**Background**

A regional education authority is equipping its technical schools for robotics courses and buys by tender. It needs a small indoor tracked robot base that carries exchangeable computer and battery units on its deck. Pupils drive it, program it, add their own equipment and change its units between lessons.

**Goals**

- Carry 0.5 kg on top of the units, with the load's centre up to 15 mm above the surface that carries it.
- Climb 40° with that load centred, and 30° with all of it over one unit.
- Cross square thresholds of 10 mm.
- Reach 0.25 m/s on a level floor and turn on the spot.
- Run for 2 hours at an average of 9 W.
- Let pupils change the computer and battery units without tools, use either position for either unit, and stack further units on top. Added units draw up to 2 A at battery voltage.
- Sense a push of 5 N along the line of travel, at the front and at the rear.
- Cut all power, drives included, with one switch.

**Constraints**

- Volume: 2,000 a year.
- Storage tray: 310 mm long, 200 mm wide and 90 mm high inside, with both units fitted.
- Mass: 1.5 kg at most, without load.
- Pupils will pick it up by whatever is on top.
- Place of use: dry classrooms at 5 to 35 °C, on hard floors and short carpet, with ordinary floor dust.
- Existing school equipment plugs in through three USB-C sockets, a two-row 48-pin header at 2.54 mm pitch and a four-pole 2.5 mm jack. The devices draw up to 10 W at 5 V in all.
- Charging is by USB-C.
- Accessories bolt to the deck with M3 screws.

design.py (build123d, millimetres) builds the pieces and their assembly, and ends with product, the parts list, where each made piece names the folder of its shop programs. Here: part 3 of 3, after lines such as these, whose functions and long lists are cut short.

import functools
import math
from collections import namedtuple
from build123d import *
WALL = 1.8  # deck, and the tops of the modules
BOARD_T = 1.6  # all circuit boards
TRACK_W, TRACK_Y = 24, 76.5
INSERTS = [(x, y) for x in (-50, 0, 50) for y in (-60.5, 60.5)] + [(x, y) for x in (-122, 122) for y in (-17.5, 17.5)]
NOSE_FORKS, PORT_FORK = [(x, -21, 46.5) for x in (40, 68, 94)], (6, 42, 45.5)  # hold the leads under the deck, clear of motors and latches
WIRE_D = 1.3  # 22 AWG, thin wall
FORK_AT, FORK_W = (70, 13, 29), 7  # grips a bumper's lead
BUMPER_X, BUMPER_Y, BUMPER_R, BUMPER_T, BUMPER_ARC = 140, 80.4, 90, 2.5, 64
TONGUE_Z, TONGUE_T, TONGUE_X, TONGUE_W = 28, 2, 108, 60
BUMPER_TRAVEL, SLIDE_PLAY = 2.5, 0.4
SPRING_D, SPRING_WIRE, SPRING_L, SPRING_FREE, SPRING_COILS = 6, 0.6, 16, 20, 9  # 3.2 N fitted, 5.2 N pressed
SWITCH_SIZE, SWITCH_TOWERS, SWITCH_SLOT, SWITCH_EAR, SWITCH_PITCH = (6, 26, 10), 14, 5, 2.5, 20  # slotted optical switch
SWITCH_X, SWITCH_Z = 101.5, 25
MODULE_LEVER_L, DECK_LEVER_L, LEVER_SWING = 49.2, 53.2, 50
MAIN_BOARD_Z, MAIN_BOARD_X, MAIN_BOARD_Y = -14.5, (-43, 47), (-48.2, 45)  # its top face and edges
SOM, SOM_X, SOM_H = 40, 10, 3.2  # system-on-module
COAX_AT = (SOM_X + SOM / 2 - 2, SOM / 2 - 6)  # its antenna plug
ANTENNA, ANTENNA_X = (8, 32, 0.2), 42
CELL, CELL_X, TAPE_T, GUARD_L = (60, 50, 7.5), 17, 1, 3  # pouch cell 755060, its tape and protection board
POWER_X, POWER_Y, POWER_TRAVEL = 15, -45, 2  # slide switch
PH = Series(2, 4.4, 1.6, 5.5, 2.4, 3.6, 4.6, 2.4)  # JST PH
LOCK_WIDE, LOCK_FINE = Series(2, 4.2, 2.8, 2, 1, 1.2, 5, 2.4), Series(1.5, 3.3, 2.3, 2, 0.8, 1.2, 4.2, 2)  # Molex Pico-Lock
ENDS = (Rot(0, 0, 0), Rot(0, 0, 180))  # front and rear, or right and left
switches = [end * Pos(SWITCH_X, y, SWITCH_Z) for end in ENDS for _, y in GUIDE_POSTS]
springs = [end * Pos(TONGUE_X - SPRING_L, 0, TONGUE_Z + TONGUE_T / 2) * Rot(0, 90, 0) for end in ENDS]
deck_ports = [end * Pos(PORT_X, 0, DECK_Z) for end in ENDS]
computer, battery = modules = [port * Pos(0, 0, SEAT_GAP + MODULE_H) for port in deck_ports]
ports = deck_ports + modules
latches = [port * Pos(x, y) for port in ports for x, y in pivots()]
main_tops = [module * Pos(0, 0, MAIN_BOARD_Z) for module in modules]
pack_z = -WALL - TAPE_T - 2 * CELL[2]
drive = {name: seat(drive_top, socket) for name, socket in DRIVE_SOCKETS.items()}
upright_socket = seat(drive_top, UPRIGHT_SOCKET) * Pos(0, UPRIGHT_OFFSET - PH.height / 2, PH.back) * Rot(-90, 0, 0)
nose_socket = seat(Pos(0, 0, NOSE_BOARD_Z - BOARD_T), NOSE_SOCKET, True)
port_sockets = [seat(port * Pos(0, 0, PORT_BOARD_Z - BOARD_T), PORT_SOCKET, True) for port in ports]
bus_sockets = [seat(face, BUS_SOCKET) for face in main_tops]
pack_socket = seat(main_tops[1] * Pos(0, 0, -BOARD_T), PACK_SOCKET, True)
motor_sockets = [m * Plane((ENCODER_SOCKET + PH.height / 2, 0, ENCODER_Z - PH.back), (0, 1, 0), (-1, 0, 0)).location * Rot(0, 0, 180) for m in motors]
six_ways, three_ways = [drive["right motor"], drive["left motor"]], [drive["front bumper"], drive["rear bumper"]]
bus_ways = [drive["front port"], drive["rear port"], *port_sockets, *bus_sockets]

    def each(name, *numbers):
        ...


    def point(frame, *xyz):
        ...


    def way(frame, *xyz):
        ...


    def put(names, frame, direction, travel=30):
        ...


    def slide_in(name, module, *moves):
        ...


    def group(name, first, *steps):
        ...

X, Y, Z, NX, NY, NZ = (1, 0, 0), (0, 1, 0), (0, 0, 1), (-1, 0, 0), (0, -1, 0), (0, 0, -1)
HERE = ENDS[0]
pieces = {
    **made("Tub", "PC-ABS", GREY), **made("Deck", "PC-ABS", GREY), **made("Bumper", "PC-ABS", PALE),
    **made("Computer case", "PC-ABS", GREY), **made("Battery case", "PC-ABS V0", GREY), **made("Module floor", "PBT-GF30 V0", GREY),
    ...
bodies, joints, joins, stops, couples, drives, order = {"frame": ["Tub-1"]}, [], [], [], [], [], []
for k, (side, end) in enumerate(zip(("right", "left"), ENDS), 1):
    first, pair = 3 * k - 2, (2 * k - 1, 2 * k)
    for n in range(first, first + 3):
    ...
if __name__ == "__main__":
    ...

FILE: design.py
    sockets = {
        "Six-way": zip(six_ways, 2 * ["Drive board-1"]), "Three-way": zip(three_ways, 2 * ["Drive board-1"]), "Four-way": [(nose_socket, "Nose board-1")],
        "Bus": zip(bus_ways, 2 * ["Drive board-1"] + each("Port board", 1, 2, 3, 4) + ["Computer board-1", "Charger board-1"]), "Pack": [(pack_socket, "Charger board-1")],
    }
    mounted_on, plugged = {"Drive board-1": [put("Upright socket-1", HERE, Z)]}, {"Drive board-1": [put("Four-way plug-2", HERE, Z)]}
    joins += [["Upright socket-1", "Drive board-1", "solder"], ["Four-way plug-2", "Upright socket-1", "press"]]
    for kind, seats in sockets.items():
        for n, (place, carrier) in enumerate(seats, 1):
            socket, plug = f"{kind} socket-{n}", f"{kind} plug-{n}"
            joins += [[socket, carrier, "solder"], [plug, socket, "press"]]
            mounted_on.setdefault(carrier, []).append(put(socket, place, Z))
            plugged.setdefault(carrier, []).append(put(plug, place, NY, 8))

    order += [
        group("drive board", "Drive board-1", *mounted_on["Drive board-1"]),
        {"put": ["Tub-1"]}, put("@right side", HERE, Z, 50), put("@left side", HERE, Z, 50), put(each("Bracket screw", *range(1, 7)), HERE, NZ),
        put("@drive board", HERE, Z, 50), put(each("Drive board screw", 1, 2, 3, 4), HERE, Z), *plugged["Drive board-1"],
    ]

    coil_springs = []
    for k, (name, end) in enumerate(zip(("front", "rear"), ENDS), 1):
        pair, bumper = (2 * k - 1, 2 * k), f"{name} bumper"
        bodies[bumper] = [f"Bumper-{k}"]
        joints.append({"name": bumper, "type": "slide", "on": "frame", "moves": bumper, "at": point(end, TONGUE_X, 0, TONGUE_Z), "axis": way(end, *NX), "range": [0, BUMPER_TRAVEL]})
        stops += [{"joint": bumper, "at": at, "between": [f"Bumper-{k}", "Tub-1"]} for at in (0, BUMPER_TRAVEL)]
        coil_springs.append({"copy": f"Bumper spring-{k}", "from": ["frame", point(springs[k - 1], 0, 0, 0)], "to": [bumper, point(springs[k - 1], 0, 0, SPRING_L)]})
        order += [
            put(each("Bumper switch", *pair), end, Z), put(each("Switch screw", *range(4 * k - 3, 4 * k + 1)), end, Z),
            group(bumper, f"Bumper-{k}", put(f"Bumper spring-{k}", end, NX)), put(f"@{bumper}", end, Z),
            put(each("Bumper washer", *pair), end, Z), put(each("Bumper screw", *pair), end, Z),
        ]

    # Ports: two latches and a contact board each
    port_names, shells = ("front", "rear", "computer", "battery"), ("Deck-1", "Deck-1", "Computer case-1", "Battery case-1")
    port_steps, port_parts = [], []
    for k, (name, shell, port) in enumerate(zip(port_names, shells, ports), 1):
        pair, on = (2 * k - 1, 2 * k), "frame" if k < 3 else name
        levers = [f"{hand} {'deck' if k < 3 else 'module'} lever-{2 - k % 2}" for hand in ("Left", "Right")]
        for n, hand, arm, axis in zip(pair, ("left", "right"), levers, (Z, NZ)):
            latch = f"{name} {hand} latch"
            bodies[latch] = [arm, f"Latch cam-{n}", f"Cam screw-{n}"]
            joints.append({"name": latch, "type": "hinge", "on": on, "moves": latch, "at": point(latches[n - 1], 0, 0, 0), "axis": list(axis), "range": [0, LEVER_SWING],
                           "holds_by": [f"Friction ring-{n}", arm]})
            stops += [{"joint": latch, "at": 0, "between": [arm, shell]}, {"joint": latch, "at": LEVER_SWING, "between": [f"Latch cam-{n}", shell]}]
        carrier = f"Port board-{k}"
        joins.append([f"Contacts-{k}", carrier, "solder"])
        order.append(group(f"{name} port", carrier, put([f"Contact block-{k}", f"Contacts-{k}"], port, Z), *mounted_on[carrier], *plugged[carrier]))
        port_steps.append([
            put(each("Friction ring", *pair), port, Z), put(levers, port, Z), put(each("Latch cam", *pair), port, NZ), put(each("Cam screw", *pair), port, NZ),
            put(f"@{name} port", port, NZ), put(each("Port screw", *pair), port, NZ)])
        port_parts.append([carrier, f"Contact block-{k}", f"Contacts-{k}", f"Bus socket-{2 + k}", f"Bus plug-{2 + k}", *each("Port screw", *pair), *each("Friction ring", *pair)])

    inserts = each("Deck insert", *range(1, len(INSERTS) + 1))
    joins += [[insert, "Deck-1", "press"] for insert in inserts] + [["Accessory socket-1", "Nose board-1", "solder"]]
    order += [
        group("nose board", "Nose board-1", put("Accessory socket-1", HERE, Z), *mounted_on["Nose board-1"], *plugged["Nose board-1"]),
        group("deck", "Deck-1", put(inserts, HERE, Z), *port_steps[0], *port_steps[1], put("@nose board", HERE, NZ), put(each("Nose board screw", 1, 2), HERE, NZ)),
        put("@deck", HERE, Z, 60), put(each("Deck screw", 1, 2, 3, 4), HERE, NZ, 45),
    ]

    # Modules. A main board takes its leads while it lies beside the case, then comes up inside and slides sideways into the openings.
    # The pack follows, and is plugged in under the board, in plain sight.
    screws = [each("Module screw", 1, 2, 3, 4), each("Module screw", 5, 6, 7, 8)]
    header, power, pack = ["Header bar-1", "Header pins-1"], ["Power switch-1", "Power slider-1"], ["Battery pack-1"]
    standoffs, (bus_plug, pack_plug) = each("Spreader standoff", 1, 2), plugged["Charger board-1"]
    bodies["computer"] = [
        "Computer case-1", "Module floor-1", *screws[0], "Side window-1", "Front window-1", "Computer board-1", "Spring pin block-1", "Spring pins-1",
        *each("USB socket", 1, 2, 3), *header, "Processor module-1", "Thermal pad-1", "Heat spreader-1", *standoffs, *each("Spreader screw", 1, 2), "Antenna-1",
        "Bus socket-7", "Bus plug-7", *port_parts[2]]
    bodies["battery"] = [
        "Battery case-1", "Module floor-2", *screws[1], "Side window-2", "Charger board-1", "Spring pin block-2", "Spring pins-2", "USB socket-4", power[0],
        "Pack tape-1", *pack, "Bus socket-8", "Bus plug-8", "Pack socket-1", "Pack plug-1", *port_parts[3]]
    bodies["power slider"] = power[1:]
    joints[:0] = [
        {"name": f"{name} lift", "type": "slide", "on": "frame", "moves": name, "at": point(port, 0, 0, 0), "axis": list(Z), "range": [0, 30], "comes_out": True, "holds_by": "hand",
         "after": {f"{seat_name} {hand} latch": LEVER_SWING for hand in ("left", "right")}}
        for name, seat_name, port in zip(port_names[2:], port_names, deck_ports)]
    joints.append({"name": "power", "type": "slide", "on": "battery", "moves": "power slider", "at": point(main_tops[1], POWER_X, POWER_Y, 2.2), "axis": way(battery, *X),
                   "range": [0, POWER_TRAVEL], "holds_by": power})
    joins += [
        *[[part, "Computer board-1", "solder"] for part in ("Spring pins-1", *each("USB socket", 1, 2, 3), "Header pins-1", "Processor module-1", *standoffs)],
        *[[part, "Charger board-1", "solder"] for part in ("Spring pins-2", "USB socket-4", power[0])],
        [*header, "press"], ["Side window-1", "Computer case-1", "glue"], ["Front window-1", "Computer case-1", "glue"], ["Side window-2", "Battery case-1", "glue"],
        ["Antenna-1", "Computer case-1", "glue"], ["Pack tape-1", "Battery case-1", "glue"], ["Battery pack-1", "Pack tape-1", "glue"],
        ["Thermal pad-1", "Processor module-1", "glue"],
    ]
    order += [
        group("computer board", "Computer board-1", put("Processor module-1", computer, Z), put(each("USB socket", 1, 2, 3), computer, Z), put(header, computer, Z),
              put(standoffs, computer, Z), put(["Spring pin block-1", "Spring pins-1"], computer, NZ), *mounted_on["Computer board-1"],
              put("Thermal pad-1", computer, Z), put("Heat spreader-1", computer, Z), put(each("Spreader screw", 1, 2), computer, Z), *plugged["Computer board-1"]),
        group("computer", "Computer case-1", slide_in("Side window-1", computer, (0, 2, 0)), slide_in("Front window-1", computer, (-2, 0, 0)), *port_steps[2], put("Antenna-1", computer, NZ),
              slide_in("@computer board", computer, (0, 1.25, 0), (-5, 0, 0)), put("Module floor-1", computer, NZ), put(screws[0], computer, NZ)),
        group("charger board", "Charger board-1", put("USB socket-4", battery, Z), put(power, battery, Z), put(["Spring pin block-2", "Spring pins-2"], battery, NZ),
              *mounted_on["Charger board-1"], bus_plug),
        group("battery", "Battery case-1", slide_in("Side window-2", battery, (0, 2, 0)), *port_steps[3], slide_in("@charger board", battery, (0, 3.2, 0)),
              put("Pack tape-1", battery, NZ), put(pack, battery, NZ), pack_plug, put("Module floor-2", battery, NZ), put(screws[1], battery, NZ)),
        put("@computer", HERE, Z), put("@battery", HERE, Z),  # the deck's levers are opened first and shut afterwards
    ]

    # Leads, wire by wire from pin 1 to pin 1. A station is a frame, a point, a direction, and the step from one wire to the next.
    def lead(body, colours, *stations, d=WIRE_D):
        middle = (len(colours) - 1) / 2
        return [{"d": d, "finish": f"{colour} rubber", "through": [[body, point(frame, *(Vector(at) + Vector(step) * (k - middle))), way(frame, *to)] for frame, at, to, step in stations]}
                for k, colour in enumerate(colours)]

    def out_of(socket, series, to=NY):
        return socket, (0, -series.front - series.plug_out, series.height / 2), to, (series.pitch, 0, 0)

    def into(socket, series):
        return out_of(socket, series, Y)

    def tag(switch, tower, level, to):
        """Where one of an optical switch's four leads leaves its back: the LED's tower is 1 and the transistor's -1; anode and collector are level 1, cathode and emitter 0."""
        return switch, (-SWITCH_SIZE[0] / 2, tower * (SWITCH_TOWERS + SWITCH_SLOT) / 4, 1.5 + 3 * level), to, Z

    def row(*across):
        return Vector(across) * (WIRE_D + 0.05)

    BUS, TIERS = ("red", "red", "yellow", "green", "black", "black"), row(*Z)
    # Forks hold the leads under the deck. Each has one loop of slack, in the free room between the motors, so that the deck can be lifted 60 mm to unplug it.
    nose_y, fork_y = NOSE_FORKS[0][1], PORT_FORK[1]
    loop = [((6, nose_y, 33), NX), ((-9, nose_y, 33), NX), ((-15.5, nose_y, 39.5), Z), ((-9, nose_y, 46), X), ((15, nose_y, 46.5), X)]
    leads = lead("frame", ("red", "yellow", "green", "black"), out_of(upright_socket, PH), *[(HERE, at, to, row(*Y)) for at, to in loop],
                 *[(HERE, at, X, TIERS) for at in NOSE_FORKS], (HERE, (99.5, -14, 44.5), Y, TIERS), into(nose_socket, PH))
    for k, (side, name, end, module) in enumerate(zip(("right", "left"), ("front", "rear"), ENDS, modules)):
        far, near = switches[2 * k:2 * k + 2]
        feed = lead("frame", ("black", "yellow", "red"), out_of(drive[f"{name} bumper"], PH), (end, (52, 19, 31), X, TIERS), (end, FORK_AT, X, TIERS))
        for wire, last in zip(feed, (tag(far, 1, 0, X), tag(near, -1, 1, X), tag(near, 1, 1, X))):
            wire["through"] += lead("frame", ["black"], last)[0]["through"]
        leads += [
            *lead("frame", ("red", "blue", "yellow", "green", "black", "white"), out_of(motor_sockets[k], PH), (end, (55, 15.5, 23), NX, row(*NZ)), into(drive[f"{side} motor"], PH)),
            *lead("frame", BUS, out_of(port_sockets[k], LOCK_WIDE), (end, (15, fork_y - 3, 45.5), (-1, 1, 0), TIERS), (end, PORT_FORK, NX, TIERS), (end, (-16, fork_y, 44), NX, TIERS),
                  (end, (-28, fork_y, 33), NZ, row(*NX)), (end, (-14, fork_y - 1, 22), X, row(*NY)), (end, (-2, fork_y - 1, 21), X, row(*NY)), into(drive[f"{name} port"], LOCK_WIDE)),
            *feed, *lead("frame", ["black"], tag(far, 1, 0, NX), (far, (-8, 0, 1.5), NY, Z), tag(far, -1, 0, X)),
            *lead("frame", ["red"], tag(near, 1, 0, NX), (end, (80, 0, SWITCH_Z), NY, Z), tag(far, 1, 1, X)),
            *lead("frame", ["yellow"], tag(near, -1, 0, NX), (end, (86, 0, SWITCH_Z - 2), NY, Z), tag(far, -1, 1, X)),
            *lead(port_names[2 + k], BUS, out_of(port_sockets[2 + k], LOCK_WIDE), (module, (-25, 30.5, -7.8), X, TIERS), (module, (-20, 24, -7.6), NY, TIERS),
                  (module, (-20, -25, -8), NY, TIERS), (module, (-26, -33, -9.5), NX, TIERS), into(bus_sockets[k], LOCK_WIDE)),
        ]
    guard_x, lane_z = CELL_X - (CELL[0] + GUARD_L) / 2, MAIN_BOARD_Z - BOARD_T - 1.2
    coax = [((37, 15, -8), (1, 1, 1)), ((39, 24, -6.5), Y), ((42.5, 29, -6.5), X), ((46, 24, -6.5), NY), ((46, -21, -6.5), NY), ((42.5, -26, -5), NX), ((ANTENNA_X - 2, -14, -WALL - 0.6), Y)]
    leads += [
        *lead("battery", ("red", "red", "red", "white", "blue", "black", "black", "black"), (battery, (guard_x, -14, pack_z + 1.5), (-1, 0, -0.7), (0, -1.2, 0)),
              (battery, (-23, -3, lane_z), Y, (-1.2, 0, 0)), into(pack_socket, LOCK_FINE), d=1.1),
        *lead("computer", ["grey"], (main_tops[0], (*COAX_AT, SOM_H - 0.8), X, Z), *[(computer, at, to, Z) for at, to in coax], d=0.8),
    ]

    swing = {"front left latch": LEVER_SWING, "front right latch": LEVER_SWING}
    product = {
        "name": "Modular tracked robot base",
        "yearly": 2000,

        "pieces": pieces, "bodies": bodies, "joins": joins, "joints": joints, "stops": stops, "couples": couples, "springs": coil_springs,
        "drives": drives,
        "rolls": {"along": [1, 0, 0], "wheels": [["right drive wheel", "Outer wheel-1"], ["left drive wheel", "Outer wheel-4"]]},
        "tools": [{"on": "Computer case-1", "at": point(computer, 0, 0, 0), "payload_kg": 0.5}],
        "carries": [{"on": ["Computer case-1", "Battery case-1"], "newtons": 5}],
        # Rails
        #   VBAT  7.4 V, 8 A: pack (cuts off at 9 A) -> pack lead -> charger board (8 A fuse, ideal diode, MOSFET worked by the power switch) -> spring pins
        #         -> rear port -> drive board -> front port -> computer. Every plug and port on the way bears 9 A or more.
        #         At the worst it carries both motors at their limit (3.6 A), 15 W from the two 5 V converters (2.25 A), modules stacked on top (2 A) and the logic (0.1 A).
        #   3V3   3.3 V, 0.2 A: regulator on the drive board, for its controller, both encoders and the bumper switches
        #   5VJ   5 V, 1 A: converter on the drive board (in regulation down to a 5.6 V supply), for the nose socket
        #   5V    5 V, 3 A: converter on the computer board (in regulation down to a 5.6 V supply), for the processor module, the USB sockets and the header
        #   VBUS  5 V, 2 A: the battery module's USB-C inlet, for the charger
        # Loads and inputs
        #   each motor (2.7 A stall): a bridge chip of its own (4 A, with dead time), which chops at 1.8 A, and at 1.5 A when VBAT is below 7.4 V; six-way motor lead, 2 A a contact
        #   each encoder: 3V3, ground and two channels of a timer of its own (TIM1, TIM2), in the same lead
        #   each bumper: two optical switches in series on one input (cathode to anode, emitter to collector), by three wires; a cut beam or a broken wire reads as a hit
        #   accessory socket: 5VJ, ground and two signals, by the four-way nose lead; a resistor and a clamp guard each signal, as a plug going in can bridge it to 5VJ
        #   stack bus: VBAT and ground on two wires each, SDA and SCL. A port's VBAT is dead until a seated module grounds its fourth contact;
        #              SDA and SCL lie in the other window, with the grounds, behind resistors and low-capacitance ESD diodes
        #   each USB socket of the computer: a Type-C source switch that stays off, and blocks, until a device is seen
        #   all four USB sockets: a four-channel TVS array on the data and CC lines, right behind the lands
        #   The power switch cuts VBAT, and with it both drives. There are no brakes: a bridge shorts its motor.
        "cables": leads,
        "order": order,
        "show": [
            {"move": {"power": POWER_TRAVEL}, "seconds": 0.3},
            {"move": {"roll": 250}, "seconds": 1.4},
            {"move": {"front bumper": BUMPER_TRAVEL}, "seconds": 0.3},
            {"move": {"front bumper": 0, "roll": 0}, "seconds": 1.4},
            {"move": swing, "seconds": 0.6},
            {"move": {"computer lift": 30}, "seconds": 0.8},
            {"move": {"computer lift": 0}, "seconds": 0.8},
            {"move": dict.fromkeys(swing, 0), "seconds": 0.6},
        ],
        "spec": {"size": [2 * BUMPER_X, 2 * TRACK_Y + TRACK_W, 81], "volts": 7.4, "watts": 9, "run_hours": 2, "grams": 1100},
    }
